**Background**

A small robot builder makes mobile picking robots to order, mostly one at a time, for laboratories, workshops and small stores. Its customers want a battery-driven wheeled base that carries a six-axis arm with a wrist camera and a two-finger gripper. It finds its own way among people and fetches boxes and bottles. This is a premium product: function and service count before price.

**Goals**

- Lift 1.1 kg at full reach. Reach at least 800 mm from the shoulder axis to the tool flange.
- Pick from the floor in front and set things on the robot's own deck.
- Open the gripper at least 75 mm, press with up to 235 N on each finger, and keep hold when power fails.
- Carry 100 kg on a deck no higher than 250 mm.
- Drive at 1.3 m/s, climb a 1 in 12 ramp fully loaded, and turn on the spot in an 850 mm aisle.
- Run eight hours on a charge at 90 W on average.
- Feel contact, and let people guide the arm by hand.

**Constraints**

- Thirty a year.
- Base at most 550 mm wide and 700 mm long; whole robot under 60 kg.
- It must not tip with the loaded arm stretched out in any direction.
- A stop button cuts power to wheels and arm. The arm may then sink, but slower than 20 degrees a second.
- Customers fit their own tools: the flange follows ISO 9409-1-50-4-M6.
- No cables outside the arm; its base and tool must turn without ever being unwound.
- The arm comes off whole for service.
- Dry indoor floors.
- The maker is a small machine-building shop. Thirty a year will not pay for hard moulds, and one fitter assembles each robot.

**Design reasoning**

**What the loads ask**

Two cases size this robot. The first is the arm stretched level with its payload. I allow 0.9 kg for the gripper, so the flange carries 2 kg. Payload and gripper ask about 20 N·m of the shoulder axis, and I estimate 26 N·m more for links and joints, 46 N·m in all. The second is the full deck on the ramp: 1,000 N of load and about 570 N of robot, of which 1/12 is 131 N along the slope.

**Wheels that keep their grip**

To turn on the spot in a narrow aisle, the drive wheels belong at mid-length. The farthest corner is then about 370 mm from the turning centre. Castors at the corners would swing round at each reversal and push the base aside just when the arm takes aim. Four driven mecanum wheels would move sideways too, but they need four motors and nobody asks for it. I take two 160 mm hub motors and four free 125 mm omni wheels.

Six wheels fixed to one frame fail at the foot of the ramp. With 250 mm from front wheel to drive wheel, the drive wheels would hang 250/12/2 = 10.4 mm in the air. Springs could press them down, but the 131/0.3 = 437 N that a full load asks would take most of the empty robot's 570 N off its omni wheels. So each drive wheel shares a rocker with the rear omni wheel of its side. The pivot is 135 mm behind the drive axle and 115 mm before the rear one, so the drive wheel takes 115/250 = 46 % of the pivot's load whatever that is. Stops allow -3.5 to 5.5 degrees, which lets the drive wheel go 12 mm above and 18 mm below the line of the omni wheels.

With the load in the middle of the deck the drive wheels bear about 560 N. The ramp then asks a friction of 131/560 = 0.23; I count on 0.3. Each motor gives 131 × 0.08/2 = 5.2 N·m against 6 rated and 18 peak, and its 12 N·m brake holds there.

**Frame and bay**

Six steel box tubes, 34.9 mm square with 3 mm walls, are sawn and welded, then drilled in a jig. A bent sheet chassis would be lighter, but its many bends must be held true to one another; tube needs a saw, a welder and a jig. Under the inner tubes hangs a bay of laser-cut aluminium plate, 226 mm wide, for battery, power board and wheel driver. Its 9.5 mm walls also carry the rocker pivots and the front wheels' beams, so the load runs from wheels through walls to tubes.

The arm stands at the left corner, seen from the front. In the middle it would tip less easily, but it would take the deck. The battery sits 60 mm behind the drive axle as a counterweight. To the left that alone would right the robot with 63 N·m, less than axis 2's peak of 74. So a steel bar, 31.75 mm square and 500 mm long, is welded along the right side tube: its 4 kg make it 63 + 4 × 9.81 × 0.35 = 77 N·m.

A load behind the rockers' pivots would lighten the front wheels. A 19 mm square rail across the deck, held by two of the deck's screws, has its face 202.4 mm behind the drive axle. A load 200 mm long that touches it has its centre 135 - 102.4 = 32.6 mm before the pivots. On the ramp the centre moves back by 1/12 of its height over them, so it stays before them up to 32.6 × 12 = 391 mm, which is 242 mm over the deck.

**Six joints from two cartridges**

One joint design in two sizes, three of each, keeps a fitter's work alike: 91 mm across for axes 1 to 3, and 70 mm for the rest. A planetary gearbox is cheaper, but 0.1 degree of backlash is 1.6 mm at the flange. I use 100:1 strain wave sets and frameless motors. The large motor gives 0.75 × 100 × 0.7 = 52 N·m, which is what its reducer is rated for; I rate the axis at 50. A crossed roller bearing takes the tilting load. About axis 5, gripper, payload and last link ask some 7 N·m; the small joint is rated at 9.

Each output passes through a flange of aluminium 7075 with six spokes, one of which carries a strain gauge bridge, so that the arm can feel contact and follow a hand. A hollow spindle leads the cable to a slip ring in every joint, and axes 1, 4 and 6 turn without end.

Friction brakes would lengthen every joint. Instead the driver boards short the motor windings when power goes. That damps a large joint with about 160 N·m·s, so axis 2 alone sinks at 46/160 = 0.29 rad/s, or 16.5 degrees a second.

**Links at thirty a year**

The links are hollow, closed shapes. Milling them means splitting them; carbon shells would save about 1 kg but need moulds and hand lay-up. I choose sand castings in A356 with 3.4 mm walls and one core each. Only the necks are machined. A neck slides over the joint's spigot, six radial screws hold it, and a printed band hides them. One wrist link serves twice, the second turned over.

The upper arm is 410 mm between axes, and shoulder to flange adds up to 892 mm. The shoulder is 494 mm above the floor. With the gripper pointing down at the floor, the wrist axis is 316 mm up and can be about 700 mm out from the column's axis.

The foot stands over a steel stub on the arm plate. Two cone-pointed screws bear under the stub's 45 degree flank and draw it down. A bolted flange would be simpler, but within the foot's 91 mm its bolts would lie under the column.

**A gripper driven by a worm**

Each finger is a parallelogram of 57.2 mm, so the pads stay parallel. When something touches near the palm, the outer link leaves its stop and the finger curls round it, which suits bottles. At 235 N on both pads the cranks ask 2 × 235 × 0.0572 = 26.9 N·m at the worst place, with the fingers upright.

A spindle and nut would need guides beside the fingers. I use one worm between two bronze sectors, each with nine teeth of a 50-tooth wheel. Its lead angle is 5.1 degrees; with a friction of 0.1 it is 45 % efficient and locks itself. The motor must give 26.9/(50 × 0.45) = 1.2 N·m, and peaks at 1.5. The worm's thrust is 26.9/0.025 = 1.08 kN, taken by a ball thrust bearing in the palm. Across its pin hole each sector sees 13.4 N·m on 109 mm³, or 123 MPa before any notch effect.

**Power, cables and assembly**

The battery holds 25.6 V × 30 Ah = 768 Wh. The stop button drops a contactor and a transistor switch that feed wheels and arm; the computer stays on. One lead of supply and data runs from board to board inside the links. The camera has its own Ethernet pair, and spring pins in the gripper's coupling meet a socket in the tool flange.

The fitter welds and coats the frame, hangs the filled bay, and adds rockers and wheels. Joints are built aside, then the arm from its foot outward on the bench, plugging each cable before its neck closes. In the gripper the worm is screwed down between the sectors. With deck and strap off, the battery lifts out upward.

**Check against the brief**

- Lifting 1.1 kg at full reach: to be tested. I estimate 46 N·m against 50 at axis 2, a thin margin, and the joint's driver may run near 115 °C in this pose. Weigh the links and work out its cooling before release.
- Reach: met, 892 mm. Floor: met, about 700 mm out. Deck: met; the wrist axis is then 211 + 316 = 527 mm up and can be 220 to 720 mm out.
- Gripper: opens 85 mm, met. 235 N: the torque suffices even with the fingers upright, where the drive's set peak of 27 N·m gives 27/(2 × 0.0572) = 236 N; a peak of 26 would miss it by 3 %, and the motor itself has reserve. The sectors' strength isn't shown: work out notch and fatigue at their pin holes. Holding without power: missed, since the worm lets go if friction falls below about 0.084, and nothing else holds it.
- Deck: 215 mm high over the side panels and 230 over the rail, met. 100 kg: not shown until frame, pivots and forks have a strength sum, and then only near the middle. Far back it lightens the front wheels, because of the rockers; the rail keeps a load 200 mm long or more from it, but a shorter or very tall one must be set further forward. That stays open: ask the buyer whether such loads occur; if so, mark on the deck how far back they may stand.
- Speed: 3 rev/s × 0.503 m = 1.5 m/s, met. Ramp: to be tested, since the slope alone leaves 0.8 N·m of each motor's rating for rolling resistance. A load 100 mm ahead of the middle takes 1,000 × 0.46 × 100/385 = 119 N off the drive wheels, which uses up the friction of 0.3: the deck needs a mark there.
- Turning: about 740 mm with the arm folded over the deck, met. Size: 471 × 625 mm over screw heads and wheels, met.
- Mass: 56 to 58 kg estimated against 60, too close to count before it is weighed. That leaves 2 kg at worst for all the next steps.
- Run time: 768/90 = 8.5 h, met with a new battery; missed with an aged one, which at 80 % capacity gives 6.8 h.
- Tipping: I estimate 77 N·m of righting moment to the left and 86 ahead, against 45 from the arm about the wheels' line and 74 at axis 2's peak; to be tested. Shorted at its full 1.4 rad/s, axis 2 can brake with up to 160 × 1.4 = 224 N·m, over its reducer's 107 too: the drivers must limit that. Work out right and rear as well.
- Stop: the circuit cuts wheels and arm, met. Sinking: missed by calculation. To axis 2's 16.5 degrees a second, payload and gripper alone add (20 - 2 × 9.81 × 0.41)/160 = 0.075 rad/s, or 4.3 degrees, at axis 3. The joints need more damping or brakes; to be tested, since the other joints sink with them.
- Finding its way among people: missed, since the laser scanner under the front tube sees one level only and isn't safety-rated.
- Contact sensing and hand guiding: to be tested.
- Tool flange: met in screw circle, pin, centring bore and outside. The 70 mm tool housing is turned down to the standard's 63 at its end, and the bore takes a spigot of up to 7 mm. Inner cables and endless turning: met. Whole-arm removal: met, once the box cover, the foot's hatch and two plugs are off.
- Cost: not costed. Thirty a year: no piece needs a hard mould, met.

**Next steps**

None of this is in the model that follows yet; 1 to 3 hold up its release.

1. Add a spring-applied brake to the gripper motor, 27/50 = 0.54 N·m at the worm; it costs some lifting margin. The motor fills its well down to the coupling, so work out how much longer the gripper's base must be.
2. Fit a safety-rated scanner that stops the wheels in time for the loaded robot, and contact strips where it is blind; let the robot only creep that way. Work out the stopping distance first, then the scanner's fields and place.
3. Give axes 2 and 3 brakes or more damping, so that the loaded arm sinks slower than 20 degrees a second. Work out first how fast all joints sink together.
4. Ask the buyer whether eight hours from a new battery suffice; at 80 % capacity it takes 720/(0.8 × 25.6) = 35 Ah, about 1 kg more.

design.py (build123d, millimetres) builds the pieces and their assembly, and ends with product, the parts list, where each made piece names the folder of its shop programs. Its other words: bodies: what moves as one, the first standing still; joins: how the copies of a body hold; joints: a tree, each at 0 in the pose drawn; stops: copies that meet at the end of a range; loops: pins that close a linkage; couples: gears, screws, belts and cables; followers: pushed along until they touch; rolls: how it runs on the floor; springs: their two ends; cables: drawn only; order: each copy with the way it comes from, and how far; show: about six seconds of the product at work; along: threaded on before the wire is fixed; carries: the load of its use; yearly: how many are made in a year; spec: the ratings, loads, sizes and flows of such a product; drives: what moves each axis; tools: tool points with their payload; tolerances: datums, sizes and fits that matter, by piece. Part 1 of 5:

FILE: design.py
"""Mobile manipulator: a six-axis arm with wrist camera and two-finger gripper on a platform with two drive wheels and four omni wheels."""

import contextlib
import functools
import math
from collections import defaultdict
from types import SimpleNamespace

from build123d import *


# ------------------------------------------------------------------ threads and stock
PITCH = {2: 0.4, 2.5: 0.45, 3: 0.5, 4: 0.7, 5: 0.8, 6: 1, 8: 1.25}
TAP_DRILL = {2: 1.6, 2.5: 2.05, 3: 2.5, 4: 3.3, 5: 4.2, 6: 5, 8: 6.8}
CLEARANCE = {2: 2.4, 2.5: 2.9, 3: 3.4, 4: 4.5, 5: 5.5, 6: 6.6, 8: 9}
COUNTERBORE = {2: 4.2, 2.5: 5, 3: 6, 4: 7.6, 6: 11}
HEX_KEY = {2: 1.5, 2.5: 2, 3: 2.5, 4: 3, 5: 4, 6: 5, 8: 6}
PRESS, BEARING_PRESS, GLUE_GAP = 0.02, 0.01, 0.1  # a hole is so much under what is pressed in, or over what is bonded in
FIT, SLIP = 0.02, 0.03  # play on the radius of a spigot, and on the diameter of a dowel
PIN_POSITION = SLIP / 2  # zone for the holes of pins that are pressed into one piece and slip into another
RIVET_NUT, RIVET_HEAD = {4: (6, 8.7, 4.5), 5: (7, 9.8, 5.5), 6: (9, 11.2, 6.5)}, 0.6  # hole, length as set, length of thread
THIN, SHEET, PLATE, DECK_T, THICK = 1.9, 3.04, 4.76, 6.35, 9.53

# ------------------------------------------------------------------ platform
FRAME_W, FRAME_L, FRAME_TOP = 438, 586, 205
TUBE, TUBE_WALL, TUBE_R = 34.925, 3, 4
FRAME_BOTTOM = FRAME_TOP - TUBE
SIDE_TUBE_X, END_TUBE_Y = (FRAME_W - TUBE) / 2, (FRAME_L - TUBE) / 2
CAP_T = DECK_T
LONG_TUBE_L, END_TUBE_L = FRAME_L - 2 * TUBE, FRAME_W - 2 * CAP_T
BALLAST_W, BALLAST_L = 31.75, 500  # along the right side tube, against the arm on the left; its ends leave room for the frame's fillets
MOUNT_SQUARE = 63.6  # screws round the arm's foot
END_TUBE_SCREWS = [s * x for s in (-1, 1) for x in (SIDE_TUBE_X, SIDE_TUBE_X - MOUNT_SQUARE)]
SIDE_TUBE_SCREWS = [s * y for s in (-1, 1) for y in (END_TUBE_Y - MOUNT_SQUARE, 110)]
ARM_X, ARM_Y = -SIDE_TUBE_X + MOUNT_SQUARE / 2, -END_TUBE_Y + MOUNT_SQUARE / 2
PLATE_TOP = FRAME_TOP + THICK
PLATE_SCREWS = [(x, -END_TUBE_Y) for x in END_TUBE_SCREWS] + [(s * SIDE_TUBE_X, SIDE_TUBE_SCREWS[0]) for s in (-1, 1)]
DECK_SCREWS = [(x, END_TUBE_Y) for x in END_TUBE_SCREWS] + [(s * SIDE_TUBE_X, y) for s in (-1, 1) for y in SIDE_TUBE_SCREWS[1::2]]
RAIL_W, RAIL_SCREWS = 19.05, [(s * SIDE_TUBE_X, SIDE_TUBE_SCREWS[2]) for s in (-1, 1)]  # these hold rail and deck

PANEL_T, PANEL_ROUND, PANEL_SLOT = 12.7, 8, 6
PANEL_HALF = [(FRAME_L / 2, 215, 16), (FRAME_L / 2, 149, 16), (195, 149, 10), (195, 131, 10), (215, 110, 22), (195, 33, 22)]  # y, z, corner radius
PANEL_SCREW_Z, PANEL_SCREW_Y = 183, (229, 265)
PANEL_LOW_SLOT = ((188, 101), (177, 58))

BOX_LEFT, BOX_BACK_LEFT, BOX_TOP, BOX_DEPTH = -174, -135, 320, 116
BOX_FRONT, BOX_BACK = -FRAME_L / 2, -FRAME_L / 2 + BOX_DEPTH
BOX_END_X = FRAME_W / 2 - THICK / 2
WINDOW, WINDOW_AT = 38, (-109.5, 288)
BOX_LOW_SCREWS, BOX_EDGE_SCREWS, BOX_TOP_SCREW_Y = (-163, 22.5, 208), (234, 293), -200
BOX_END_SCREWS = (-252, -194)
STOP_AT, STOP_HOLE = (191, -243), 22.3
CABLE_HOLE_AT, CABLE_HOLE, GROMMET_WALL, GROMMET_LIP = (-55, -200), 26, 2.5, 1
COMPUTER_AT, COMPUTER, COMPUTER_HOLES = (35, -236), (112, 96, 42), (124, 70)
CONVERTER_AT, CONVERTER, CONVERTER_HOLES = (150, -225), (40, 56, 22), 68

BAY_W, BAY_L, BAY_FLOOR = 226, 354, 45
BAY_BOTTOM, BAY_WALL_X, BAY_END_Y = BAY_FLOOR + PLATE, (BAY_W - THICK) / 2, (BAY_L - THICK) / 2
BAY_HANG_Y, BAY_FLOOR_Y, BAY_END_Z = (-140, 0, 140), (-150, -50, 50, 150), (62, 146)
FACE_PLATE, FACE_PLATE_Z, FACE_SCREWS, FACE_OPENING = (126, 56), 81, (114, 44), (106, 35)
SWITCH_X, SWITCH_CUT, CHARGE_HOLE, RESET_HOLE = 40, (22, 28.7), 16.2, 12.2
SCANNER_Y, SCANNER_HOLES, SCANNER_PLATE_SCREWS = -243, (40, 24), (-14, 14)
SCANNER_SCREW_Y = -END_TUBE_Y - 4
BATTERY, BATTERY_Y, STRAP_W, STRAP_T, STRAP_FOOT = (180, 160, 130), 60, 60, 1.9, 24  # toward the rear, against the arm's reach
BATTERY_PAD, BATTERY_PAD_Y, PAD_SQUEEZE = (56, 30, 5), 58, 0.3
STRAP_Y, STRAP_H = BATTERY[1] / 2 + 0.5, BATTERY[2] + (1 - PAD_SQUEEZE) * BATTERY_PAD[2]
BATTERY_STOPS = [(sx * (BATTERY[0] / 2 + 4.6), BATTERY_Y + sy * 60) for sx in (-1, 1) for sy in (-1, 1)]
STRAP_HOLES = [(x, s * (BATTERY[1] / 2 + 15)) for s in (-1, 1) for x in (-18, 18)]
STRAP_SCREWS = [(x, BATTERY_Y + y) for x, y in STRAP_HOLES]
POWER_BOARD, POWER_BOARD_AT, POWER_BOARD_HOLES = (122, 60), (-35, -135.5), (114, 52)
TERMINALS = {"wheels": (-42, 23), "battery": (-14, 23), "contactor in": (12, 22), "contactor out": (28, 22), "charge": (-46, -24), "arm": (-32, -24), "stop": (-18, -23), "converter": (-5, -23),
             "coil": (8, -24), "reset": (20, -24), "enable": (30, -23), "switch": (44, -22), "watchdog": (-19.5, 11), "trip": (-48, 1)}
CONTACTOR_AT, CONTACTOR, CONTACTOR_HOLES = (64, -108), (40, 36, 48), 52
WHEEL_DRIVER_AT, WHEEL_DRIVER, WHEEL_DRIVER_HOLES = (0, -64), (150, 31, 97), 162

OMNI_D, OMNI_HUB, OMNI_ROW, OMNI_Y = 125, 40, 11, 250
ROLLERS, ROLLER_R, ROLLER_L, ROLLER_PIN = 8, 10, 32, 4
FORK_IN, FORK_GAP, FORK_BLOCK_H = 155, 47.625, 38.1
OMNI_X = FORK_IN + PLATE + FORK_GAP / 2
FORK_OUTLINE = [(-20, -26, 22), (60, -29, 8), (60, 16, 5), (122, 16, 4), (122, 60, 4), (30, 60, 8), (22, 48, 8), (-20, 18, 18)]  # from the axle, toward the platform's middle
FORK_WINDOW = [(14, -11, 5), (47, -11, 5), (47, 34, 7), (33, 34, 7), (14, 16, 7)]
FORK_BOLTS, FORK_BLOCK = (77, 112), (67, 122)
BEAM_Z, BEAM_H, BEAM_T = 101, 42, 31.75
BEAM_SCREWS = [(y, BEAM_Z + z) for y in (-151, -105) for z in (-12, 12)]
DRIVE_D, DRIVE_W, DRIVE_X, DRIVE_RIM_D, DRIVE_SHAFT = 160, 40, 181, 134, 16
BUSH_BORE, BUSH_D, BUSH_L, BUSH_FLANGE, BUSH_PLAY = 19.05, 22.225, 12.7, 1.6, 0.07  # flanged sintered bush 3/4 x 7/8 x 1/2 inch; its play comes off the stub
PIVOT_AT, PIVOT_D, PIVOT_SPIGOT, PIVOT_FLANGE = (135, 62), BUSH_BORE - BUSH_PLAY, 14, 34  # y and z of the rockers' pivots
ROCK, ROCK_PIN_AT, ROCK_PIN = (-3.5, 5.5), (65, 71), 12  # a drive wheel stands up to 12 mm above and 18 mm below the line of the omni wheels; the foot of a 1 in 12 ramp asks 10.4
MOTOR_CABLE_HOLE = 38  # leaves the hub motor's cable the rocker's whole travel
ROCKER_X, ROCKER_TOP = FORK_IN - BEAM_T / 2, DRIVE_D / 2 + BEAM_H / 2
CLIP_W, CLIP_T, CLIP_LEG = 10, 1.2, 8
CLIPS = {"motor": (5, -38, DRIVE_D / 2), "charge": (4, -38, 126)}  # cable, y and z on the bay's side

# ------------------------------------------------------------------ arm
ARM_FOOT_Z, FOOT_TOP, FOOT_SPIGOT, FOOT_GAP = PLATE_TOP - 2, 255, 78, 1.2
FOOT_BORE, FOOT_FLOOR, COLUMN_SCREW_R, FOOT_DOWEL, COLUMN_DOWEL = 70, 18, 38, (0, 32), (38.5, 0)
STUB_D, STUB_NECK, STUB_H, STUB_SCREW_R, STUB_SEAT, LOCK_Z, LOCK_L = 48, 39.4, 16, 12, 9, 8, 16  # the arm's quick mount
HATCH_W, HATCH_TOP, HATCH_FLOOR, HATCH_PEGS = 48, 249, 36.5, (-14, 14)
PORT_Z, PORT_OPENING, PORT_PANEL, PORT_FACE, PORT_SCREWS = 288, (30, 42), (40, 58), 50, (-25.5, 25.5)
PORTS, PORT_LAMP, PLUG_L = ((0, -10.5), (4, 11)), (-10, 14), 36
AXIS_1_Z = 368.3  # middle of the first band
SHOULDER_RISE, SHOULDER_OFFSET, UPPER_ARM_L, FOREARM_L, FOREARM_OFFSET, WRIST_L, TOOL_L = 125.5, 5.4, 410, 210.3, -6.4, 104, 63.4
POSE = (-19.9, -88.6, 102.5, 66.8, 95.9, 84.4)
LIMITS = (None, 129, 148, None, 120, None)
LINK_WALL, SEAM = 3.4, 0.4

# Sections square to each link's middle plane: inner x, z; outer x, z; half width; where it is widest; fullness of the inner and outer half.
SHOULDER_ROWS = [
    (45.5, 15.4, -45.5, 15.4, 45.5, 0.5, 2, 2), (45.5, 22, -45.5, 21, 45.5, 0.5, 2, 2), (45.5, 33, -45.5, 27, 45.5, 0.5, 2, 2),
    (42, 42, -46, 34, 45.5, 0.49, 2, 2), (26, 48, -46.5, 42, 44, 0.47, 2.4, 2), (6, 54, -46.5, 51, 42, 0.49, 2.5, 2.2),
    (-7, 62, -46.5, 62, 39, 0.5, 2.7, 2.7), (-13, 70, -46.5, 78, 38, 0.52, 3.3, 3), (-14, 75, -46.5, 100, 39, 0.52, 3.2, 3.4),
    (-14, 78, -46.5, 125, 41.5, 0.62, 3, 3.6), (-13.5, 79, -46, 150, 44, 0.55, 2.4, 2.9), (-13, 79.5, -39, 166.5, 45, 0.53, 2.2, 2.2),
    (-12, 80, -26, 171, 45.5, 0.5, 2, 2), (-11, 80, -16, 171, 45.5, 0.5, 2, 2), (-10, 80, -10, 171, 45.5, 0.5, 2, 2),
]
UPPER_ARM_ROWS = [
    (15.4, 45.5, 15.4, -45.5, 45.5, 0.5, 2, 2), (16.5, 45.5, 22, -45.5, 45.5, 0.5, 2, 2), (18, 45.5, 33, -45.5, 45.5, 0.5, 2, 2),
    (19.5, 46.5, 46, -40, 45.5, 0.52, 2.1, 2.1), (20.5, 48, 53, -23, 45, 0.47, 2.2, 2.6), (21.5, 50.5, 53, 2, 44, 0.46, 2.5, 3.4),
    (22, 56, 53, 30, 43, 0.51, 2.7, 2.8), (22, 70, 52.5, 60, 40.5, 0.51, 2.8, 2.8), (22, 100, 51, 98, 37, 0.5, 2.8, 2.8),
    (22, 150, 49.5, 150, 34.5, 0.5, 2.8, 2.8), (22, 205, 49, 205, 34, 0.5, 2.8, 2.8),
]
FOREARM_ROWS = [
    (-15.4, 45.5, -15.4, -45.5, 45.5, 0.5, 2, 2), (-17, 45.5, -23, -45.5, 45.5, 0.5, 2, 2), (-19, 45.5, -36, -45.5, 45.5, 0.5, 2, 2),
    (-21, 46.5, -50, -41, 45.5, 0.53, 2.1, 2), (-23, 48, -57, -24, 44, 0.51, 2.3, 2.7), (-24, 50.5, -57, 2, 42, 0.51, 2.2, 3.6),
    (-25, 56, -55.5, 30, 38.5, 0.5, 2.7, 3.5), (-24.5, 70, -52, 59, 34.5, 0.51, 2.7, 2.7), (-18.5, 90, -47.5, 88, 32, 0.5, 2.6, 2.8),
    (-6, 112, -44.5, 113, 32, 0.5, 2.4, 2.3), (10, 136, -42.5, 138, 33, 0.5, 2.2, 2.1), (23.5, 156, -41.5, 158, 34.5, 0.5, 2.1, 2),
    (28.6, 176, -41.4, 176, 35, 0.5, 2, 2), (28.6, 188, -41.4, 188, 35, 0.5, 2, 2), (28.6, 196.9, -41.4, 196.9, 35, 0.5, 2, 2),
]
WRIST_ROWS = [
    (35, 13.4, -35, 13.4, 35, 0.5, 2, 2), (35, 19, -35, 18, 35, 0.5, 2, 2), (35, 27, -35, 23, 35, 0.5, 2, 2),
    (32.5, 35.5, -35.5, 29, 34.5, 0.49, 2, 2), (21, 41, -36.5, 35, 34, 0.45, 2.3, 2), (3, 45, -38, 42, 33, 0.47, 2.5, 2),
    (-10, 51, -40, 51, 31.5, 0.5, 2.5, 2.5), (-16, 59, -42.5, 64, 30.5, 0.5, 2.8, 2.8), (-17, 64, -45, 82, 31, 0.5, 3, 3),
    (-17, 66.5, -46, 104, 32, 0.51, 2.8, 3.6), (-16.5, 68, -45.5, 124, 34, 0.53, 2.4, 2.5), (-16, 68.5, -39, 135.5, 35, 0.53, 2.1, 2.1),
    (-15, 69, -27, 139, 35, 0.5, 2, 2), (-14.2, 69, -18, 139, 35, 0.5, 2, 2), (-13.4, 69, -13.4, 139, 35, 0.5, 2, 2),
]
UPPER_ARM_ROWS += [(r[0], UPPER_ARM_L - r[1], r[2], UPPER_ARM_L - r[3], *r[4:]) for r in UPPER_ARM_ROWS[-2::-1]]

# The two joint cartridges, z = 0 in the middle of the band, the output toward +z
CS_SEAT, JOURNAL, COLLAR_Z, COLLAR_GAP = -3.5, 12, 2, 0.5
CABLE_BORE, SPINDLE_TUBE, SPINDLE_KEY = 7.6, 9.2, 2  # the slip ring's three narrow plugs pass the bore one by one
CLAMP_T, CLAMP_PILOT, SHIM_T, SPINDLE_FOOT, SPINDLE_PRESS = 2.3, 0.8, 0.15, 11, 0.04
NIP = 0.2  # left under each retainer of an output bearing, whose rings may be 0.12 under their width
RING_GROOVE, GAUGE = (22, 1.1), (3, 4, 0.2)
CARRIER_NECK, SHIELD_T, SHIELD_GAP, CUP_FLOOR = 23, 0.5, 0.3, 3.7
ROTOR_BEARING = (12, 21, 5)  # 6801
WAVE_SCREW_R, WAVE_PILOT, WAVE_WEB = 8, 12, 5.7
READ_HEAD, MOTOR_RING, OUTPUT_RING_MAGNET = (3.5, 5, 5.5), (23, 31), (35.5, 44)
MOTOR_HEAD_R, OUTPUT_HEAD_R, LEAD_HOLE_AIM, LEAD_WINDOW = 13.5, 20, 150, (14, 7)
BOARD_T, DRIVER_D, DRIVER_RECESS, DRIVER_SCREW_R, SENSOR_D, SENSOR_SCREW_R, BOARD_HOLE = 1.6, 48, 37, 21, 45, 10, (8.4, 4.2)
THERMAL_PAD, THERMAL_PAD_AT = (6, 10, 2), (-7.2, 0)  # under the driver board's bridge


def cartridge(**sizes):
    j = SimpleNamespace(**sizes)
    j.cs_rear = CS_SEAT - j.cs_w
    j.rear = j.cs_rear - 2
    j.boss_z = CS_SEAT + j.flex_l
    j.xr_top = j.xr_z + j.xr[2]
    j.clamp_top = j.xr_top + CLAMP_T
    j.clamp_seat = j.clamp_top - 0.4 - j.clamp_screw_l
    j.nose_top, j.ring_top = j.xr_top - CLAMP_PILOT - NIP, j.xr_top + 1.5 - NIP
    j.disc_top = j.clamp_top + 2 + j.disc_t
    j.hub_top = j.clamp_top + 1.5 + READ_HEAD[2]
    j.stack_z = j.cs_rear - 3.7 - j.coil - j.stack  # rear face of the laminations
    j.shield_z = j.stack_z + j.stack + j.coil
    j.floor = j.stack_z - j.coil - 0.7
    j.cup_end = j.floor - 5.2
    j.carrier_end = j.floor + 1.8
    j.bearing_z = j.carrier_end + 2
    j.bearing_top = j.bearing_z + 2 * ROTOR_BEARING[2]
    j.gauge_r = j.window[1] - 3.5
    j.cup_screw_r = j.cs_d / 2 + 3.5
    return j


LARGE = cartridge(name="Large", r=45.5, band=15, neck=88.4, spigot=82, radial=4, radial_z=8,
                  cs_d=70, cs_w=7.5, cs_pcd=62, cs_n=12, cs_screw=12, flex_d=50.4, flex_l=21.3, boss_d=32, boss_bore=16, boss_pcd=24, boss_n=8, boss_t=4.3,
                  xr=(50, 66, 8), xr_z=21, hub_d=33, disc_t=3.5, flange_screw=3, flange_screw_l=12, flange_r=36.5, dowel=(3, 10), window=(17.6, 30),
                  clamp_screw=2.5, clamp_screw_l=10, clamp_screw_r=21, clamp_n=8,
                  stack=10, coil=5, coil_rim=2, gap_d=51, rotor_bore=40, lead_r=25, slip_d=12.4)
SMALL = cartridge(name="Small", r=35, band=13, neck=67.4, spigot=62, radial=3, radial_z=7,
                  cs_d=50, cs_w=6, cs_pcd=44, cs_n=6, cs_screw=10, flex_d=35.3, flex_l=18.5, boss_d=23, boss_bore=11, boss_pcd=17, boss_n=6, boss_t=3,
                  xr=(40, 51, 5), xr_z=18, hub_d=26, disc_t=3, flange_screw=2, flange_screw_l=10, flange_r=27.8, dowel=(2.5, 8), window=(14.5, 22.8),
                  clamp_screw=2, clamp_screw_l=6, clamp_screw_r=16, clamp_n=6,
                  stack=8, coil=4, coil_rim=1.6, gap_d=35, rotor_bore=26, lead_r=19.5, slip_d=8.6)
CONTROLLER_D, CONTROLLER_SCREW_R, TRIP_AT = 68, 29, (18, 10)

TOOL_SLEEVE_END, TOOL_WALL, TOOL_BUTTON_Z, TOOL_BUTTON = 40, 10, 47, 8
ISO_PCD, ISO_PILOT, ISO_DOWEL = 50, 31.5, 6  # tool flange ISO 9409-1-50-4-M6
ISO_RIM, ISO_RIM_L, ISO_PILOT_L = 63, 6.5, 7  # its outside, and how deep outside and bore are turned
CONTACTS_R, CONTACTS_AIM, CONTACTS_D, CONTACTS_FLANGE, CONTACT_PINS = 22.5, 225, 9, (11, 1.5), (3.6, 3.6)  # the tool's supply and data
CONTACTS_KEY = (3, 5.5)  # width of the keyway that clocks each half of the contacts, and its reach from their axis
POD, POD_Y, POD_BACK, POD_FRONT, POD_GLASS = (91, 24), 55, 35, 58, (87, 21, 1.5)
POD_VENTS, POD_VENT, POD_VENT_PITCH, LENS_WINDOW = 14, 1.4, 3.4, 6
CAMERA, CAMERA_SCREWS = (75, 12, 8), (-7, 7)
CAMERA_Z = POD_FRONT - POD_GLASS[2] - 0.5 - CAMERA[2]
BRACKET_W, BRACKET_T, BRACKET_FOOT, BRACKET_SCREWS, TOOL_WINDOW = 20, 4, (14, 25), ((-7, 19.5), (7, 19.5)), (24, 8)
TOOL_WINDOW_Z = CAMERA_Z + 0.5 - TOOL_WINDOW[1] / 2

# ------------------------------------------------------------------ gripper; x across the fingers, z from the tool flange
GRIPPER_D, COUPLING_T, BASE_TOP, BASE_ROUND = 75, 6, 40, 8
BASE_ROOM, BASE_LEDGE, BASE_STEP, BASE_CEILING, BASE_SCREW_R, BASE_SCREW_SEAT = (57, 54, 42), 24.5, 30.5, 34, 32, 26
HEAD_HALF, HEAD_T, HEAD_CHAMFER = [(33, BASE_TOP, 0), (42.5, 57, 9), (21, 87, 9)], 15, 3
HEAD_COVE, HEAD_COVE_W, HEAD_COVE_LAND, HEAD_SPOT, BASE_SEAM = 3.05, 44, 0.6, (15, 0.4), 0.3
HEAD_TOP, HEAD_FOOT_SCREW, HEAD_CROSS_SCREW, PALM_SCREW = 87, (14, 10.2), (29.5, 44), (13, 7.5)
CRANK_PIVOT, INNER_PIVOT, KNUCKLE, OUTER_PIN = (30.6, 54.9), (12.7, 61.4), (62.1, 51.1), (67.7, 98.4)
TIP_PIN = tuple(i + o - c for i, o, c in zip(INNER_PIVOT, OUTER_PIN, CRANK_PIVOT))  # a parallelogram keeps the pads square
FINGER_W, FINGER_T, FINGER_SLOT, PIN, PIN_PLAY = 12, 10, 10.4, 5, 5.07
OUTER_T, INNER_T, INNER_TIP_T, INNER_FORK = 24, 39, 27, 31
STROKE, PAD_T, TIP_T, TIP_W, TIP_Z, TIP_SCREWS_Z = 85, 1.5, PLATE, 22, (112.5, 149), (116.5, 123)
CRANK_FORK, KNUCKLE_FORK, TIP_FORK, ROOT_FORK = 14.5, 14, 11, 33  # from the pin to the end of each slot
STOP_PIN, STOP_PIN_BACK, CURL = 4, 9, 35
WORM_MODULE, WORM_D, SECTOR_TEETH, SECTOR_T, SECTOR_AIM, SECTOR_TAIL = 1, 11.2, 50, 6, 157, 9
SECTOR_RIM, SECTOR_GAPS, PRESSURE_ANGLE = 26.4, range(-4, 6), 20
SECTOR_HUB, SECTOR_END, SECTOR_BLEND = 11, 7, 10  # across hub and waist, across the tail's end, and the radius from waist to fan
WORM_LEAD = math.pi * WORM_MODULE
WORM_HELIX = math.degrees(math.atan(WORM_MODULE / WORM_D))
WORM_Z, WORM_COLLAR, WORM_END, WORM_NECK = (48, 62), (67, 76), 86, 7.8
WORM_BEARING, UPPER_THRUST, LOWER_THRUST = (5, 11, 5), (8, 16, 5), (5, 12, 4)  # 685, F8-16M and F5-12M
WORM_PLAY, LOWER_BEARING_Z = 0.1, BASE_TOP - WORM_BEARING[2] - 0.2
WORM_SHOULDERS = (BASE_TOP + LOWER_THRUST[2] + WORM_PLAY, WORM_END - WORM_BEARING[2] - 0.2)
WORM_FOOT, WORM_DRIVE, WORM_DRIVE_L, WORM_FLAT = 28.5, 4, 5, 1.5  # its D-shaped end stands in the motor's hollow shaft
GRIP_MOTOR, GRIP_MOTOR_PILOT, GRIP_MOTOR_SCREW_R, MOTOR_PLATE_T = (32, 26), 12, 11, 2.66
GRIP_MOTOR_Z = BASE_STEP - MOTOR_PLATE_T
MOTOR_PLATE_SCREWS = [(24 * math.cos(math.radians(a)), 24 * math.sin(math.radians(a))) for a in (20, 160, 270)]
GRIP_BOARD_SCREWS, GRIP_BOARD_DROP, GRIP_LAMPS, LAMP_SLEEVE = ((-22.5, 0), (22.5, 0)), 6, ((-6, 23), (6, 23)), (3.2, 4.4, 3)
SPRING_R, SPRING_WIRE, SPRING_TURNS, SPRING_ROOM, SPRING_HOLE, ROOT_PIN_L = 4.75, 1.2, 4.5, (11.5, 6.9), 1.4, 14
SPRING_BOSS = 7.5  # stands inside the spring and bears the root pin close to the link's cheek
SPRING_WIND, SPRING_NOTCH = 70, (2, 1.6, 2.8)  # degrees with the finger open; depth, width and length of the notch for its leg
SECTOR_BACKLASH = 0.12
PALM, PALM_BOSS, PALM_DROP, WORM_ROOM = (32, 22, 5), 20, HEAD_TOP - WORM_COLLAR[1], 7


def length(a, b):
    return math.dist(a, b)


def heading(a, b):
    return math.degrees(math.atan2(b[1] - a[1], b[0] - a[0]))


def polar(r, angle):
    return r * math.cos(math.radians(angle)), r * math.sin(math.radians(angle))


CRANK_L, OUTER_L, INNER_L = length(CRANK_PIVOT, KNUCKLE), length(KNUCKLE, OUTER_PIN), length(INNER_PIVOT, TIP_PIN)
CRANK_AIM, OUTER_AIM, INNER_AIM = heading(CRANK_PIVOT, KNUCKLE), heading(KNUCKLE, OUTER_PIN), heading(INNER_PIVOT, TIP_PIN)
CLOSING = math.degrees(math.acos((TIP_PIN[0] - STROKE / 2 - INNER_PIVOT[0]) / INNER_L)) - INNER_AIM
SECTOR_PIN_AT = polar(SECTOR_TAIL, SECTOR_AIM - 180 - CRANK_AIM)  # on the crank
STOP_PIN_AT = tuple(Vector(-STOP_PIN_BACK, (FINGER_W + STOP_PIN) / 2).rotate(Axis.Z, CRANK_AIM - OUTER_AIM))[:2]  # on the outer link


# ================================================================== sketches and holes
LOW = (Align.CENTER, Align.CENTER, Align.MIN)
HIGH = (Align.CENTER, Align.CENTER, Align.MAX)


def profile(*points):
    """Half section for a revolve about z: (radius, z), or (radius, z, chamfer)."""
    corners = []
    for before, here, after in zip(points[-1:] + points[:-1], points, points[1:] + points[:1]):
        at = Vector(*here[:2])
        corners += [at + (Vector(*p[:2]) - at).normalized() * here[2] for p in (before, after)] if len(here) > 2 else [at]
    with BuildSketch(Plane.XZ) as half:
        with BuildLine():
            Polyline(*corners, close=True)
        make_face()
    return half.sketch


def rounded(points, plane=Plane.XY):
    """Outline through (x, y, corner radius)."""
    with BuildSketch(plane) as outline:
        with BuildLine():
            Polyline(*[p[:2] for p in points], close=True)
        make_face()
        for x, y, r in points:
            if r:
                fillet(outline.vertices().sort_by_distance((x, y, 0))[0], r)
    return outline.sketch


def both_sides(half):
    return [*half, *[(-x, y, r) for x, y, r in reversed(half)]]


def grid(size):
    return [(sx * size[0] / 2, sy * size[1] / 2) for sx in (-1, 1) for sy in (-1, 1)]


def ring_of(r, count, start=0):
    return [polar(r, start + 360 * k / count) for k in range(count)]


def facing(origin, z, x=None):
    return Location(Plane(origin, x_dir=x, z_dir=z))


def radially(r, z, count=6, start=30):
    return [Rot(0, 0, start + 360 * k / count) * facing((r, 0, z), (1, 0, 0), (0, 0, -1)) for k in range(count)]


@functools.cache
def spun(*points):
    with BuildPart() as body:
        revolve(profile(*points), Axis.Z)
    return body.part


def ring(bore, outside, z0, z1):
    return spun((bore / 2, z0), (outside / 2, z0), (outside / 2, z1), (bore / 2, z1))


def hole(places, *steps, point=False):
    """Sinks a hole along -z of each place: steps of (radius, depth); point: it ends in the drill's cone."""
    r, depth = steps[-1]
    with Locations(*places):
        add(spun((0, -steps[0][1]), *[(a, -b) for a, b in steps], (0, -depth - 0.6 * r * point)), mode=Mode.SUBTRACT)


def drilled(places, d, depth, point=False):
    hole(places, (d / 2, 0), (d / 2, depth), point=point)


def cleared(places, m, depth):
    drilled(places, CLEARANCE[m], depth)


def tapped(places, m, depth, through=None):
    """Thread to depth; the tap drill runs on through, or two pitches further."""
    core = TAP_DRILL[m] / 2
    if through == depth:
        drilled(places, m, depth)
    else:
        hole(places, (m / 2, 0), (m / 2, depth), (core, depth), (core, through or depth + 2 * PITCH[m]), point=not through)


def countersunk(places, m, depth, sunk=0):
    """For ISO 10642, with the head's top at the place."""
    r, head = CLEARANCE[m] / 2, 1.12 * m
    hole(places, (head + sunk, -sunk), (r, head - r), (r, depth))


def counterbored(places, m, seat, depth):
    hole(places, (COUNTERBORE[m] / 2, 0), (COUNTERBORE[m] / 2, seat), (CLEARANCE[m] / 2, seat), (CLEARANCE[m] / 2, depth))


def nut_holes(places, m):
    """For rivet nuts whose heads lie flush in a tube's wall."""
    r = RIVET_NUT[m][0] / 2
    hole(places, (r + RIVET_HEAD, 0), (r, RIVET_HEAD), (r, TUBE_WALL))


def on_top(points, z):
    return [Pos(x, y, z) for x, y in points]


def beneath(points, z):
    return [facing((x, y, z), (0, 0, -1), (1, 0, 0)) for x, y in points]


# ================================================================== standard parts
def shank(m, l):
    return [(m / 2, -l, 0.1 * m), (0, -l)]


def socketed(m, top, key, depth, *outline):
    with BuildPart() as screw:
        revolve(profile(*outline), Axis.Z)
        with BuildSketch(Plane.XY.offset(top)):
            RegularPolygon(key / 2, 6, major_radius=False)
        extrude(amount=-depth, mode=Mode.SUBTRACT)
    return screw.part


def make_cap_screw(m, l):  # ISO 4762
    r = {2: 3.8, 2.5: 4.5, 3: 5.5, 4: 7, 5: 8.5, 6: 10, 8: 13}[m] / 2
    return socketed(m, m, HEX_KEY[m], 0.55 * m, (0, m), (r, m, 0.1 * m), (r, 0), (m / 2, 0), *shank(m, l))


def make_countersunk_screw(m, l):  # ISO 10642
    return socketed(m, 0, {2: 1.3, 2.5: 1.5, 3: 2, 4: 2.5, 6: 4}[m], 0.4 * m, (0, 0), (1.12 * m, 0), (m / 2, -0.62 * m), *shank(m, l))


def make_button_screw(m, l):  # ISO 7380
    r, k = 0.95 * m, 0.55 * m
    return socketed(m, k, {3: 2, 4: 2.5}[m], 0.35 * m, (0, k), (0.42 * r, k), (0.75 * r, 0.68 * k), (r, 0.15 * k), (r, 0), (m / 2, 0), *shank(m, l))


def make_set_screw(m, l):  # ISO 4026
    return socketed(m, 0, m / 2, 0.5 * m, (0, 0), (m / 2, 0), *shank(m, l))


def make_cone_screw(m, l):  # ISO 4027
    return socketed(m, 0, m / 2, 0.5 * m, (0, 0), (m / 2, 0), (m / 2, 0.375 * m - l), (m / 8, -l), (0, -l))


def make_pan_screw(m, l):  # ISO 7045
    r, k = {3: (2.8, 2.4), 5: (4.75, 3.7)}[m]
    with BuildPart() as screw:
        revolve(profile((0, k), (0.55 * r, k), (0.85 * r, 0.75 * k), (r, 0.45 * k), (r, 0), (m / 2, 0), *shank(m, l)), Axis.Z)
        with Locations((0, 0, k)):
            for turn in (0, 90):
                Box(m, 0.22 * m, 0.6 * k, rotation=(0, 0, turn), align=HIGH, mode=Mode.SUBTRACT)
    return screw.part


def hexagon(flats, height):
    with BuildPart() as prism:
        with BuildSketch():
            RegularPolygon(flats / 2, 6, major_radius=False)
        extrude(amount=height)
        revolve(profile((0, 0), (0.6 * flats, 0), (0.6 * flats, height - 0.06 * flats), (0.48 * flats, height), (0, height)), Axis.Z, mode=Mode.INTERSECT)
    return prism.part


def make_hex_bolt(l):  # ISO 4017, M8
    with BuildPart() as bolt:
        add(hexagon(13, 5.3))
        revolve(profile((0, 0), (4, 0), *shank(8, l)), Axis.Z)
    return bolt.part


def make_nut(m, flats, height, collar=0):
    with BuildPart() as nut:
        add(hexagon(flats, height))
        if collar:
            revolve(profile((0, height), (0.47 * flats, height), (0.47 * flats, height + collar, 0.9), (0, height + collar)), Axis.Z)
        drilled([Pos(0, 0, height + collar)], m, height + collar)
    return nut.part


def make_rivet_nut(m):  # setting folds its neck to a collar behind the wall, which is left out
    d, l, threaded = RIVET_NUT[m]
    with BuildPart() as nut:
        revolve(profile((0.6 * m, 0), (d / 2 + RIVET_HEAD, 0), (d / 2, -RIVET_HEAD), (d / 2, -l, 0.4), (m / 2, -l), (m / 2, threaded - l), (0.6 * m, threaded - l)), Axis.Z)
    return nut.part


def make_grommet(d):
    r, lip, bore = d / 2, d / 2 + GROMMET_WALL, d / 2 - GROMMET_WALL
    with BuildPart() as grommet:
        revolve(profile((bore, -GROMMET_LIP, 0.8), (lip, -GROMMET_LIP, 0.5), (lip, 0), (r, 0), (r, THICK), (lip, THICK), (lip, THICK + GROMMET_LIP, 0.5), (bore, THICK + GROMMET_LIP, 0.8)), Axis.Z)
    return grommet.part


def make_cable_clip(d):
    """A P-clip, drawn closed; the cable runs along y."""
    with BuildPart() as clip:
        with BuildSketch(Plane.XZ):
            Rectangle(d / 2 + CLIP_LEG + CLIP_W / 2, 2 * CLIP_T, align=(Align.MIN, Align.MIN))
            with Locations((0, d / 2 + CLIP_T)):
                Circle(d / 2 + CLIP_T)
                Circle(d / 2, mode=Mode.SUBTRACT)
        extrude(amount=CLIP_W / 2, both=True)
        drilled([Pos(d / 2 + CLIP_LEG, 0, 2 * CLIP_T)], 4.4, 2 * CLIP_T)
    return clip.part


def make_ring(bore, outside, height):
    with BuildPart() as plain:
        Cylinder(outside / 2, height, align=LOW)
        Hole(bore / 2)
    return plain.part


def make_dowel(d, l):  # ISO 2338
    with BuildPart() as dowel:
        revolve(profile((0, 0), (d / 2, 0, 0.1 * d), (d / 2, l, 0.1 * d), (0, l)), Axis.Z)
    return dowel.part


def make_pivot_pin(l):
    with BuildPart() as pin:
        add(make_dowel(PIN, l))
        hole([Pos(0, 0, l), *beneath([(0, 0)], 0)], (1.05, 0), (0.5, 0.95), (0.5, 2), point=True)  # centre holes
    return pin.part


def make_race(bore, outside, width, inner):
    """One ring of a ball bearing; the outer ring has the seals."""
    split = bore / 2 + 0.16 * (outside - bore)
    seal = outside / 2 - 0.14 * (outside - bore)
    with BuildPart() as race:
        if inner:
            revolve(profile((bore / 2, 0, 0.2), (split, 0), (split, width), (bore / 2, width, 0.2)), Axis.Z)
        else:
            revolve(profile((split + 0.05, 0.3), (seal, 0.3), (seal, 0), (outside / 2, 0, 0.2), (outside / 2, width, 0.2), (seal, width), (seal, width - 0.3), (split + 0.05, width - 0.3)), Axis.Z)
    return race.part


def make_circlip():  # DIN 471, 12 x 1
    with BuildPart() as clip:
        with BuildSketch():
            with Locations((0, 0.36)):
                Circle(7.2)
            with Locations((-3.35, -3.45), (3.35, -3.45)):
                Rectangle(3.4, 9, align=(Align.CENTER, Align.MAX))
            Circle(9.05, mode=Mode.INTERSECT)
            Circle(5.75, mode=Mode.SUBTRACT)
            Rectangle(3.3, 12, align=(Align.CENTER, Align.MAX), mode=Mode.SUBTRACT)
            with Locations((-3.35, -6.55), (3.35, -6.55)):
                Circle(0.85, mode=Mode.SUBTRACT)
        extrude(amount=1)
    return clip.part


def make_snap_ring():  # flat, without lugs, for a 21 mm bore
    with BuildPart() as snap:
        with BuildSketch():
            Circle(RING_GROOVE[0] / 2)
            Circle(9.25, mode=Mode.SUBTRACT)
            Rectangle(5, 12, align=(Align.CENTER, Align.MAX), mode=Mode.SUBTRACT)
        extrude(amount=-1)
    return snap.part


def make_o_ring(bore):
    with BuildPart() as seal:
        Torus(bore / 2 + 1, 1)
    return seal.part


def make_lamp():  # 3 mm LED
    with BuildPart() as lamp:
        revolve(profile((0, 0), (1.9, 0), (1.9, 1), (1.5, 1), (1.5, 5.1, 0.9), (0, 5.1)), Axis.Z)
        Box(3, 0.5, 4, align=HIGH)
    return lamp.part


def make_plug(d):
    """Its keyed ring nut screws onto the socket; z = 0 is the panel's face."""
    with BuildPart() as plug:
        revolve(profile((d / 2, 3.5), (d / 2 + 1.3, 3.5, 0.3), (d / 2 + 1.3, 12, 0.3), (d / 2 - 0.5, 12), (d / 2 - 0.5, 26), (d / 2 - 2.5, 30), (d / 2 - 2.5, PLUG_L, 0.5), (0, PLUG_L), (0, 9.2), (d / 2, 9.2)), Axis.Z)
    return plug.part


def make_socket(d, flange, live=False, pins=4):
    """Round panel socket, put in from behind; its flange bears on z = 0. A live one has its contacts sunk in the insulator."""
    with BuildPart() as socket:
        revolve(profile((0, -9), (d / 2 - 1, -9), (d / 2 - 1, -2.5), (flange / 2, -2.5), (flange / 2, 0), (d / 2, 0), (d / 2, 11.5, 0.5), (d / 2 - 1.4, 11.5), (d / 2 - 1.4, 2), (0, 2)), Axis.Z)
        if live:
            Cylinder(d / 2 - 2.4, 11, align=LOW)
            drilled(on_top(ring_of(0.22 * d, 4, 45), 11), 1.6, 8)
        else:
            with Locations(*on_top(ring_of(0.22 * d, pins, 45), 2)):
                Cylinder(2.8 / pins, 7, align=LOW)
    return socket.part


# ================================================================== platform
def box_tube(l):
    with BuildPart() as tube:
        with BuildSketch(Plane.YZ):
            RectangleRounded(TUBE, TUBE, TUBE_R)
            RectangleRounded(TUBE - 2 * TUBE_WALL, TUBE - 2 * TUBE_WALL, TUBE_R - TUBE_WALL, mode=Mode.SUBTRACT)
        extrude(amount=l / 2, both=True)
    return tube.part


def make_end_tube():
    with BuildPart() as tube:
        add(box_tube(END_TUBE_L))
        nut_holes(on_top([(x, 0) for x in END_TUBE_SCREWS], TUBE / 2), 6)
        nut_holes(beneath([(x, SCANNER_SCREW_Y + END_TUBE_Y) for x in SCANNER_PLATE_SCREWS], -TUBE / 2), 4)
    return tube.part


def make_side_tube():
    with BuildPart() as tube:
        add(box_tube(LONG_TUBE_L))
        nut_holes(on_top([(y, 0) for y in SIDE_TUBE_SCREWS], TUBE / 2), 6)
        nut_holes([facing((s * PANEL_SCREW_Y[0], -TUBE / 2, PANEL_SCREW_Z - FRAME_TOP + TUBE / 2), (0, -1, 0)) for s in (-1, 1)], 5)
    return tube.part


def make_inner_tube():
    with BuildPart() as tube:
        add(box_tube(LONG_TUBE_L))
        drilled(on_top([(y, 0) for y in BAY_HANG_Y], TUBE / 2), 12, TUBE_WALL)  # the screw heads drop through
        cleared(beneath([(y, 0) for y in BAY_HANG_Y], -TUBE / 2), 5, TUBE_WALL)
    return tube.part


def make_tube_cap():
    with BuildPart() as cap:
        with BuildSketch():
            RectangleRounded(TUBE, TUBE, TUBE_R)
        extrude(amount=CAP_T)
        tapped([Pos(PANEL_SCREW_Y[1] - END_TUBE_Y, PANEL_SCREW_Z - FRAME_TOP + TUBE / 2, CAP_T)], 5, CAP_T, CAP_T)
    return cap.part


def make_ballast_bar():
    with BuildPart() as ballast:
        Box(BALLAST_W, BALLAST_L, BALLAST_W)
    return ballast.part


def make_deck():
    with BuildPart() as deck:
        extrude(rounded([(-FRAME_W / 2, BOX_BACK + THIN + 0.6, 2), (FRAME_W / 2, BOX_BACK + THIN + 0.6, 2), (FRAME_W / 2, FRAME_L / 2, 2), (-FRAME_W / 2, FRAME_L / 2, 2)]), DECK_T)
        countersunk(on_top(DECK_SCREWS, DECK_T), 6, DECK_T)
        cleared(on_top(RAIL_SCREWS, DECK_T), 6, DECK_T)
    return deck.part


def make_deck_rail():
    """Keeps the load's centre before the rockers' pivots, so that the front wheels stay on the floor."""
    with BuildPart() as rail:
        Box(FRAME_W, RAIL_W, RAIL_W, align=LOW)
        chamfer(rail.edges().group_by(Axis.Z)[-1], 1.5)
        countersunk(on_top([(x, 0) for x, y in RAIL_SCREWS], RAIL_W), 6, RAIL_W)
    return rail.part


STUB_SCREWS = ring_of(STUB_SCREW_R, 4, 45)
COMPUTER_SCREWS = [(COMPUTER_AT[0] + x, COMPUTER_AT[1] + y) for x, y in grid(COMPUTER_HOLES)]
CONVERTER_SCREWS = [(CONVERTER_AT[0], CONVERTER_AT[1] + s * CONVERTER_HOLES / 2) for s in (-1, 1)]
PLATE_SEAT = 5  # the heads stand 1 mm proud


def make_arm_plate():
    with BuildPart() as plate:
        with Locations((0, (BOX_FRONT + BOX_BACK) / 2)):
            Box(FRAME_W, BOX_DEPTH, THICK, align=LOW)
        drilled([Pos(ARM_X, ARM_Y, THICK)], FOOT_SPIGOT + 0.1, PLATE_TOP - ARM_FOOT_Z)  # centres the foot
        recess, left = Pos(ARM_X, ARM_Y, ARM_FOOT_Z - FRAME_TOP), ARM_FOOT_Z - FRAME_TOP
        tapped([recess * place for place in on_top(STUB_SCREWS, 0)], 6, left, left)
        drilled([recess * Pos(*FOOT_DOWEL)], 6 - PRESS, left)
        counterbored(on_top(PLATE_SCREWS, THICK), 6, PLATE_SEAT, THICK)
        countersunk(beneath([(BOX_END_X, y) for y in BOX_END_SCREWS], 0), 3, THICK)
        tapped(on_top(COMPUTER_SCREWS + CONVERTER_SCREWS, THICK), 4, THICK, THICK)
        drilled([Pos(*CABLE_HOLE_AT, THICK)], CABLE_HOLE, THICK)
        tapped([facing((x, BOX_FRONT, THICK / 2), (0, -1, 0)) for x in BOX_LOW_SCREWS], 3, 7)
    return plate.part


def make_box_end():
    """Drawn in y and z of the platform."""
    top = BOX_TOP - THIN
    with BuildPart() as end:
        extrude(rounded([(BOX_FRONT, PLATE_TOP, 0), (BOX_BACK, PLATE_TOP, 0), (BOX_BACK, top, 3), (BOX_FRONT, top, 3)]), THICK)
        tapped([facing((y, z, THICK / 2), (s, 0, 0)) for y, s in ((BOX_FRONT, -1), (BOX_BACK, 1)) for z in BOX_EDGE_SCREWS], 3, 7)
        tapped([facing((BOX_TOP_SCREW_Y, top, THICK / 2), (0, 1, 0))], 3, 7)
        tapped([facing((y, PLATE_TOP, THICK / 2), (0, -1, 0)) for y in BOX_END_SCREWS], 3, 7.5)
    return end.part


BOX_CLEAR = LARGE.r + 1.5


def make_box_cover():
    """Front, lid and back in one fold; the arm's column stands in its open end."""
    with BuildPart() as cover:
        with BuildSketch(Plane.YZ.offset(BOX_LEFT)):
            add(rounded([(BOX_FRONT - THIN, FRAME_TOP, 0), (BOX_BACK + THIN, FRAME_TOP, 0), (BOX_BACK + THIN, BOX_TOP, 2 * THIN), (BOX_FRONT - THIN, BOX_TOP, 2 * THIN)]))
            add(rounded([(BOX_FRONT, FRAME_TOP, 0), (BOX_BACK, FRAME_TOP, 0), (BOX_BACK, BOX_TOP - THIN, THIN), (BOX_FRONT, BOX_TOP - THIN, THIN)]), mode=Mode.SUBTRACT)
        extrude(amount=FRAME_W / 2 - BOX_LEFT)
        with BuildSketch(Plane.XY.offset(FRAME_TOP)):
            with Locations((ARM_X, ARM_Y)):
                Circle(BOX_CLEAR)
            with Locations((BOX_BACK_LEFT, ARM_Y)):
                Rectangle(60, 100, align=(Align.MAX, Align.MIN))
        extrude(amount=BOX_TOP - FRAME_TOP, mode=Mode.SUBTRACT)
        with BuildSketch(Plane.XZ.offset(-BOX_FRONT)):
            with Locations(WINDOW_AT):
                RectangleRounded(WINDOW, WINDOW, 3)
        extrude(amount=THIN, mode=Mode.SUBTRACT)
        cleared(BOX_SCREWS, 3, THIN)
        drilled([Pos(*STOP_AT, BOX_TOP)], STOP_HOLE, THIN)
    return cover.part


BOX_SCREWS = [*[facing((x, BOX_FRONT - THIN, FRAME_TOP + THICK / 2), (0, -1, 0)) for x in BOX_LOW_SCREWS],
              *[facing((BOX_END_X, y + s * THIN, z), (0, s, 0)) for y, s in ((BOX_FRONT, -1), (BOX_BACK, 1)) for z in BOX_EDGE_SCREWS], Pos(BOX_END_X, BOX_TOP_SCREW_Y, BOX_TOP)]
PANEL_SLOTS = [*[[(s * y, z) for y, z in ends] for s in (-1, 1) for ends in ([(y, PANEL_SCREW_Z) for y in PANEL_SCREW_Y], PANEL_LOW_SLOT)], [(-18, PANEL_SCREW_Z), (18, PANEL_SCREW_Z)]]


def make_side_panel():
    with BuildPart() as panel:
        extrude(rounded(both_sides(PANEL_HALF)), PANEL_T, dir=(0, 0, 1))
        fillet(panel.edges().group_by(Axis.Z)[-1], PANEL_ROUND)
        with BuildSketch():
            for a, b in PANEL_SLOTS:
                SlotCenterPoint((Vector(a) + Vector(b)) / 2, b, PANEL_SLOT)
        extrude(amount=PANEL_T, mode=Mode.SUBTRACT)
    return panel.part


def make_bay_side():
    with BuildPart() as wall:
        with Locations((0, (BAY_BOTTOM + FRAME_BOTTOM) / 2)):
            Box(BAY_L, FRAME_BOTTOM - BAY_BOTTOM, THICK, align=LOW)
        drilled([Pos(*PIVOT_AT, THICK)], PIVOT_SPIGOT, THICK)
        drilled([Pos(*ROCK_PIN_AT, THICK)], ROCK_PIN - PRESS, THICK)
        drilled([Pos(0, DRIVE_D / 2, THICK)], MOTOR_CABLE_HOLE, THICK)
        tapped(on_top([(y, z - d / 2 - CLIP_LEG) for d, y, z in CLIPS.values()], THICK), 4, THICK, THICK)
        cleared(on_top(BEAM_SCREWS, THICK), 6, THICK)
        cleared(on_top([(s * BAY_END_Y, z) for s in (-1, 1) for z in BAY_END_Z], THICK), 4, THICK)
        tapped([facing((y, FRAME_BOTTOM, THICK / 2), (0, 1, 0)) for y in BAY_HANG_Y], 5, 11)
        tapped([facing((y, BAY_BOTTOM, THICK / 2), (0, -1, 0)) for y in BAY_FLOOR_Y], 4, 9)
    return wall.part


def make_bay_end():
    half = BAY_W / 2 - THICK
    with BuildPart() as wall:
        with BuildSketch():
            with Locations((0, (BAY_BOTTOM + FRAME_BOTTOM) / 2)):
                Rectangle(2 * half, FRAME_BOTTOM - BAY_BOTTOM)
            with Locations((0, FACE_PLATE_Z)):
                RectangleRounded(*FACE_OPENING, 3, mode=Mode.SUBTRACT)
        extrude(amount=THICK)
        tapped(on_top([(x, FACE_PLATE_Z + z) for x, z in grid(FACE_SCREWS)], THICK), 4, THICK, THICK)
        tapped([facing((s * half, z, THICK / 2), (s, 0, 0)) for s in (-1, 1) for z in BAY_END_Z], 4, 12)
    return wall.part


FLOOR_SCREWS = [(s * BAY_WALL_X, y) for s in (-1, 1) for y in BAY_FLOOR_Y]
POWER_BOARD_SCREWS = [(POWER_BOARD_AT[0] + x, POWER_BOARD_AT[1] + y) for x, y in grid(POWER_BOARD_HOLES)]
UNIT_SCREWS = [(at[0] + s * apart / 2, at[1]) for at, apart in ((CONTACTOR_AT, CONTACTOR_HOLES), (WHEEL_DRIVER_AT, WHEEL_DRIVER_HOLES)) for s in (-1, 1)]


def make_bay_floor():
    with BuildPart() as floor:
        Box(BAY_W, BAY_L, PLATE, align=LOW)
        cleared(on_top(FLOOR_SCREWS, PLATE), 4, PLATE)
        tapped(on_top(POWER_BOARD_SCREWS, PLATE), 3, PLATE, PLATE)
        tapped(on_top(UNIT_SCREWS + BATTERY_STOPS + STRAP_SCREWS, PLATE), 4, PLATE, PLATE)
    return floor.part


def face_plate(switch):
    with BuildPart() as plate:
        with BuildSketch():
            RectangleRounded(*FACE_PLATE, 2)
            with Locations((SWITCH_X, 0)):
                Rectangle(*SWITCH_CUT, mode=Mode.SUBTRACT) if switch else Circle(CHARGE_HOLE / 2, mode=Mode.SUBTRACT)
            if not switch:
                with Locations((-SWITCH_X, 0)):
                    Circle(RESET_HOLE / 2, mode=Mode.SUBTRACT)
        extrude(amount=THIN)
        cleared(on_top(grid(FACE_SCREWS), THIN), 4, THIN)
    return plate.part


def make_switch_plate():
    return face_plate(True)


def make_socket_plate():
    return face_plate(False)


SCANNER_SCREWS = [(x, SCANNER_Y + 5 + y) for x, y in grid(SCANNER_HOLES)]

def make_scanner_plate():
    with BuildPart() as plate:
        extrude(rounded([(-26, -FRAME_L / 2 + 5, 3), (26, -FRAME_L / 2 + 5, 3), (26, SCANNER_Y + 25, 3), (-26, SCANNER_Y + 25, 3)]), SHEET)
        cleared(on_top([(x, SCANNER_SCREW_Y) for x in SCANNER_PLATE_SCREWS], SHEET), 4, SHEET)
        cleared(on_top(SCANNER_SCREWS, SHEET), 3, SHEET)
    return plate.part


def make_battery_strap():
    y, z, t = STRAP_Y, STRAP_H, STRAP_T
    half = [(y + STRAP_FOOT, 0, 0), (y + STRAP_FOOT, t, 0), (y + t, t, t), (y + t, z + t, 2 * t)]
    with BuildPart() as strap:
        extrude(rounded([*both_sides(half), (-y, 0, 2 * t), (-y, z, t), (y, z, t), (y, 0, 2 * t)], Plane.YZ), STRAP_W / 2, both=True)
        cleared(on_top(STRAP_HOLES, t), 4, t)
    return strap.part


def make_battery_pad():  # drawn at its free thickness
    with BuildPart() as pad:
        Box(*BATTERY_PAD, align=HIGH)
    return pad.part


def make_fork_plate():
    with BuildPart() as plate:
        extrude(rounded(FORK_OUTLINE), PLATE)
        extrude(rounded(FORK_WINDOW), PLATE, mode=Mode.SUBTRACT)
        drilled([Pos(0, 0, PLATE)], 8.3, PLATE)
        cleared(on_top([(u, BEAM_Z - OMNI_D / 2) for u in FORK_BOLTS], PLATE), 8, PLATE)
    return plate.part


def make_fork_block():
    with BuildPart() as block:
        with Locations((sum(FORK_BLOCK) / 2, 0)):
            Box(FORK_BLOCK[1] - FORK_BLOCK[0], FORK_BLOCK_H, FORK_GAP, align=LOW)
        cleared(on_top([(u, 0) for u in FORK_BOLTS], FORK_GAP), 8, FORK_GAP)
    return block.part


def make_front_beam():
    """Drawn along x, with z = 0 on the bay's wall; turned over for the other side."""
    t = FORK_IN - BAY_W / 2
    with BuildPart() as beam:
        extrude(rounded([(FORK_BLOCK[0] - OMNI_Y, t - BEAM_T, 0), (-161, t - BEAM_T, 0), (-161, 0, 0), (-95, 0, 0), (-95, t, 0), (FORK_BLOCK[0] - OMNI_Y, t, 0)], Plane.XZ), BEAM_H / 2, both=True)
        tapped(on_top([(u - OMNI_Y, 0) for u in FORK_BOLTS], t), 8, 16)
        tapped(beneath([(y, z - BEAM_Z) for y, z in BEAM_SCREWS], 0), 6, 12.5)
    return beam.part


def make_rocker():
    """A bogie, with a drive wheel in front of its pivot and a rear fork behind: the drive wheel takes 46 % of whatever the pivot bears, and nothing pushes the chassis up."""
    (y, z), hub, boss, tail = PIVOT_AT, BEAM_H / 2, 15.5, OMNI_Y - FORK_BLOCK[0]
    stop = Vector(PIVOT_AT) + (Vector(ROCK_PIN_AT) - Vector(PIVOT_AT)).rotate(Axis.Z, -sum(ROCK) / 2)
    swing = length(PIVOT_AT, ROCK_PIN_AT) * math.radians(ROCK[1] - ROCK[0])
    with BuildPart() as rocker:
        with BuildSketch():
            with Locations((0, DRIVE_D / 2)):
                Circle(hub)
            add(rounded([(0, DRIVE_D / 2 - hub, 0), (20, DRIVE_D / 2 - hub, 40), (60, z - boss, 40), (y + boss / 2, z - boss, boss), (tail, BEAM_Z - hub, 10), (tail, BEAM_Z + hub, 4),
                         (y - 15, BEAM_Z + hub, 20), (y - 45, ROCKER_TOP, 20), (0, ROCKER_TOP, 0)]))
        extrude(amount=BEAM_T)
        drilled([Pos(0, DRIVE_D / 2, BEAM_T)], DRIVE_SHAFT + SLIP, BEAM_T)
        drilled([Pos(y, z, BEAM_T)], BUSH_D - PRESS, BEAM_T)
        drilled([Pos(stop.X, stop.Y, BEAM_T)], round(ROCK_PIN + swing, 1), BEAM_T)  # its ends stop the rocking
        tapped(on_top([(OMNI_Y - u, BEAM_Z) for u in FORK_BOLTS], BEAM_T), 8, BEAM_T, BEAM_T)  # right through: one piece serves both sides
        tapped([facing((0, ROCKER_TOP, BEAM_T / 2), (0, 1, 0))], 8, hub - 4, hub - 4)  # set screw on the shaft's flat
    return rocker.part


PIVOT_END = FORK_IN + BUSH_FLANGE + 0.3 - BAY_W / 2  # from the bay's wall, with end play
HUB_SHAFT_END = BAY_W / 2 + 2 - DRIVE_X


def make_pivot_stub():
    """z = 0 on the bay's wall, against which a bolt from inside draws its flange."""
    spigot, shoulder, inner = PIVOT_SPIGOT / 2 - FIT, FORK_IN - BEAM_T - BUSH_FLANGE - 0.2 - BAY_W / 2, 0.8 - THICK
    with BuildPart() as stub:
        revolve(profile((0, inner), (spigot, inner, 0.5), (spigot, 0), (PIVOT_FLANGE / 2, 0, 0.3), (PIVOT_FLANGE / 2, shoulder, 0.3), (PIVOT_D / 2, shoulder), (PIVOT_D / 2, PIVOT_END, 0.5), (0, PIVOT_END)), Axis.Z)
        tapped([Pos(0, 0, PIVOT_END), *beneath([(0, 0)], inner)], 8, 16)
    return stub.part


def sleeve(bore, outside, l):
    with BuildPart() as turned:
        revolve(profile((bore / 2, 0, 0.3), (outside / 2, 0, 0.3), (outside / 2, l, 0.3), (bore / 2, l, 0.3)), Axis.Z)
    return turned.part


def make_bearing_spacer():
    return sleeve(8.3, 12, OMNI_HUB - 14)


def make_wheel_spacer():
    return sleeve(8.3, 12, (FORK_GAP - OMNI_HUB) / 2)


def make_pivot_bush():
    with BuildPart() as bush:
        revolve(profile((BUSH_BORE / 2, BUSH_FLANGE), (14.3, BUSH_FLANGE), (14.3, 0), (BUSH_D / 2, 0), (BUSH_D / 2, BUSH_FLANGE - BUSH_L, 0.4), (BUSH_BORE / 2, BUSH_FLANGE - BUSH_L)), Axis.Z)
    return bush.part


# ------------------------------------------------------------------ bought units of the platform
ROLLER_PLACES = [Rot(0, 0, 360 * (k + row / 2) / ROLLERS) * facing((OMNI_D / 2 - ROLLER_R, 0, (2 * row - 1) * OMNI_ROW), (0, 1, 0), (1, 0, 0)) for row in (0, 1) for k in range(ROLLERS)]


def barrel(bore, gap=0.0):
    half = ROLLER_L / 2 + gap
    end = math.sqrt((OMNI_D / 2) ** 2 - half**2) - OMNI_D / 2 + ROLLER_R + gap
    with BuildPart() as roller:
        with BuildSketch(Plane.XZ) as half_section:
            with BuildLine():
                ThreePointArc((end, -half), (ROLLER_R + gap, 0), (end, half))
                Polyline((end, half), (bore / 2, half), (bore / 2, -half), (end, -half))
            make_face()
            if not gap:
                chamfer(half_section.vertices().group_by(Axis.X)[-1], 1.2)
        revolve(axis=Axis.Z)
    return roller.part


def make_omni_roller():
    return barrel(ROLLER_PIN + 0.3)
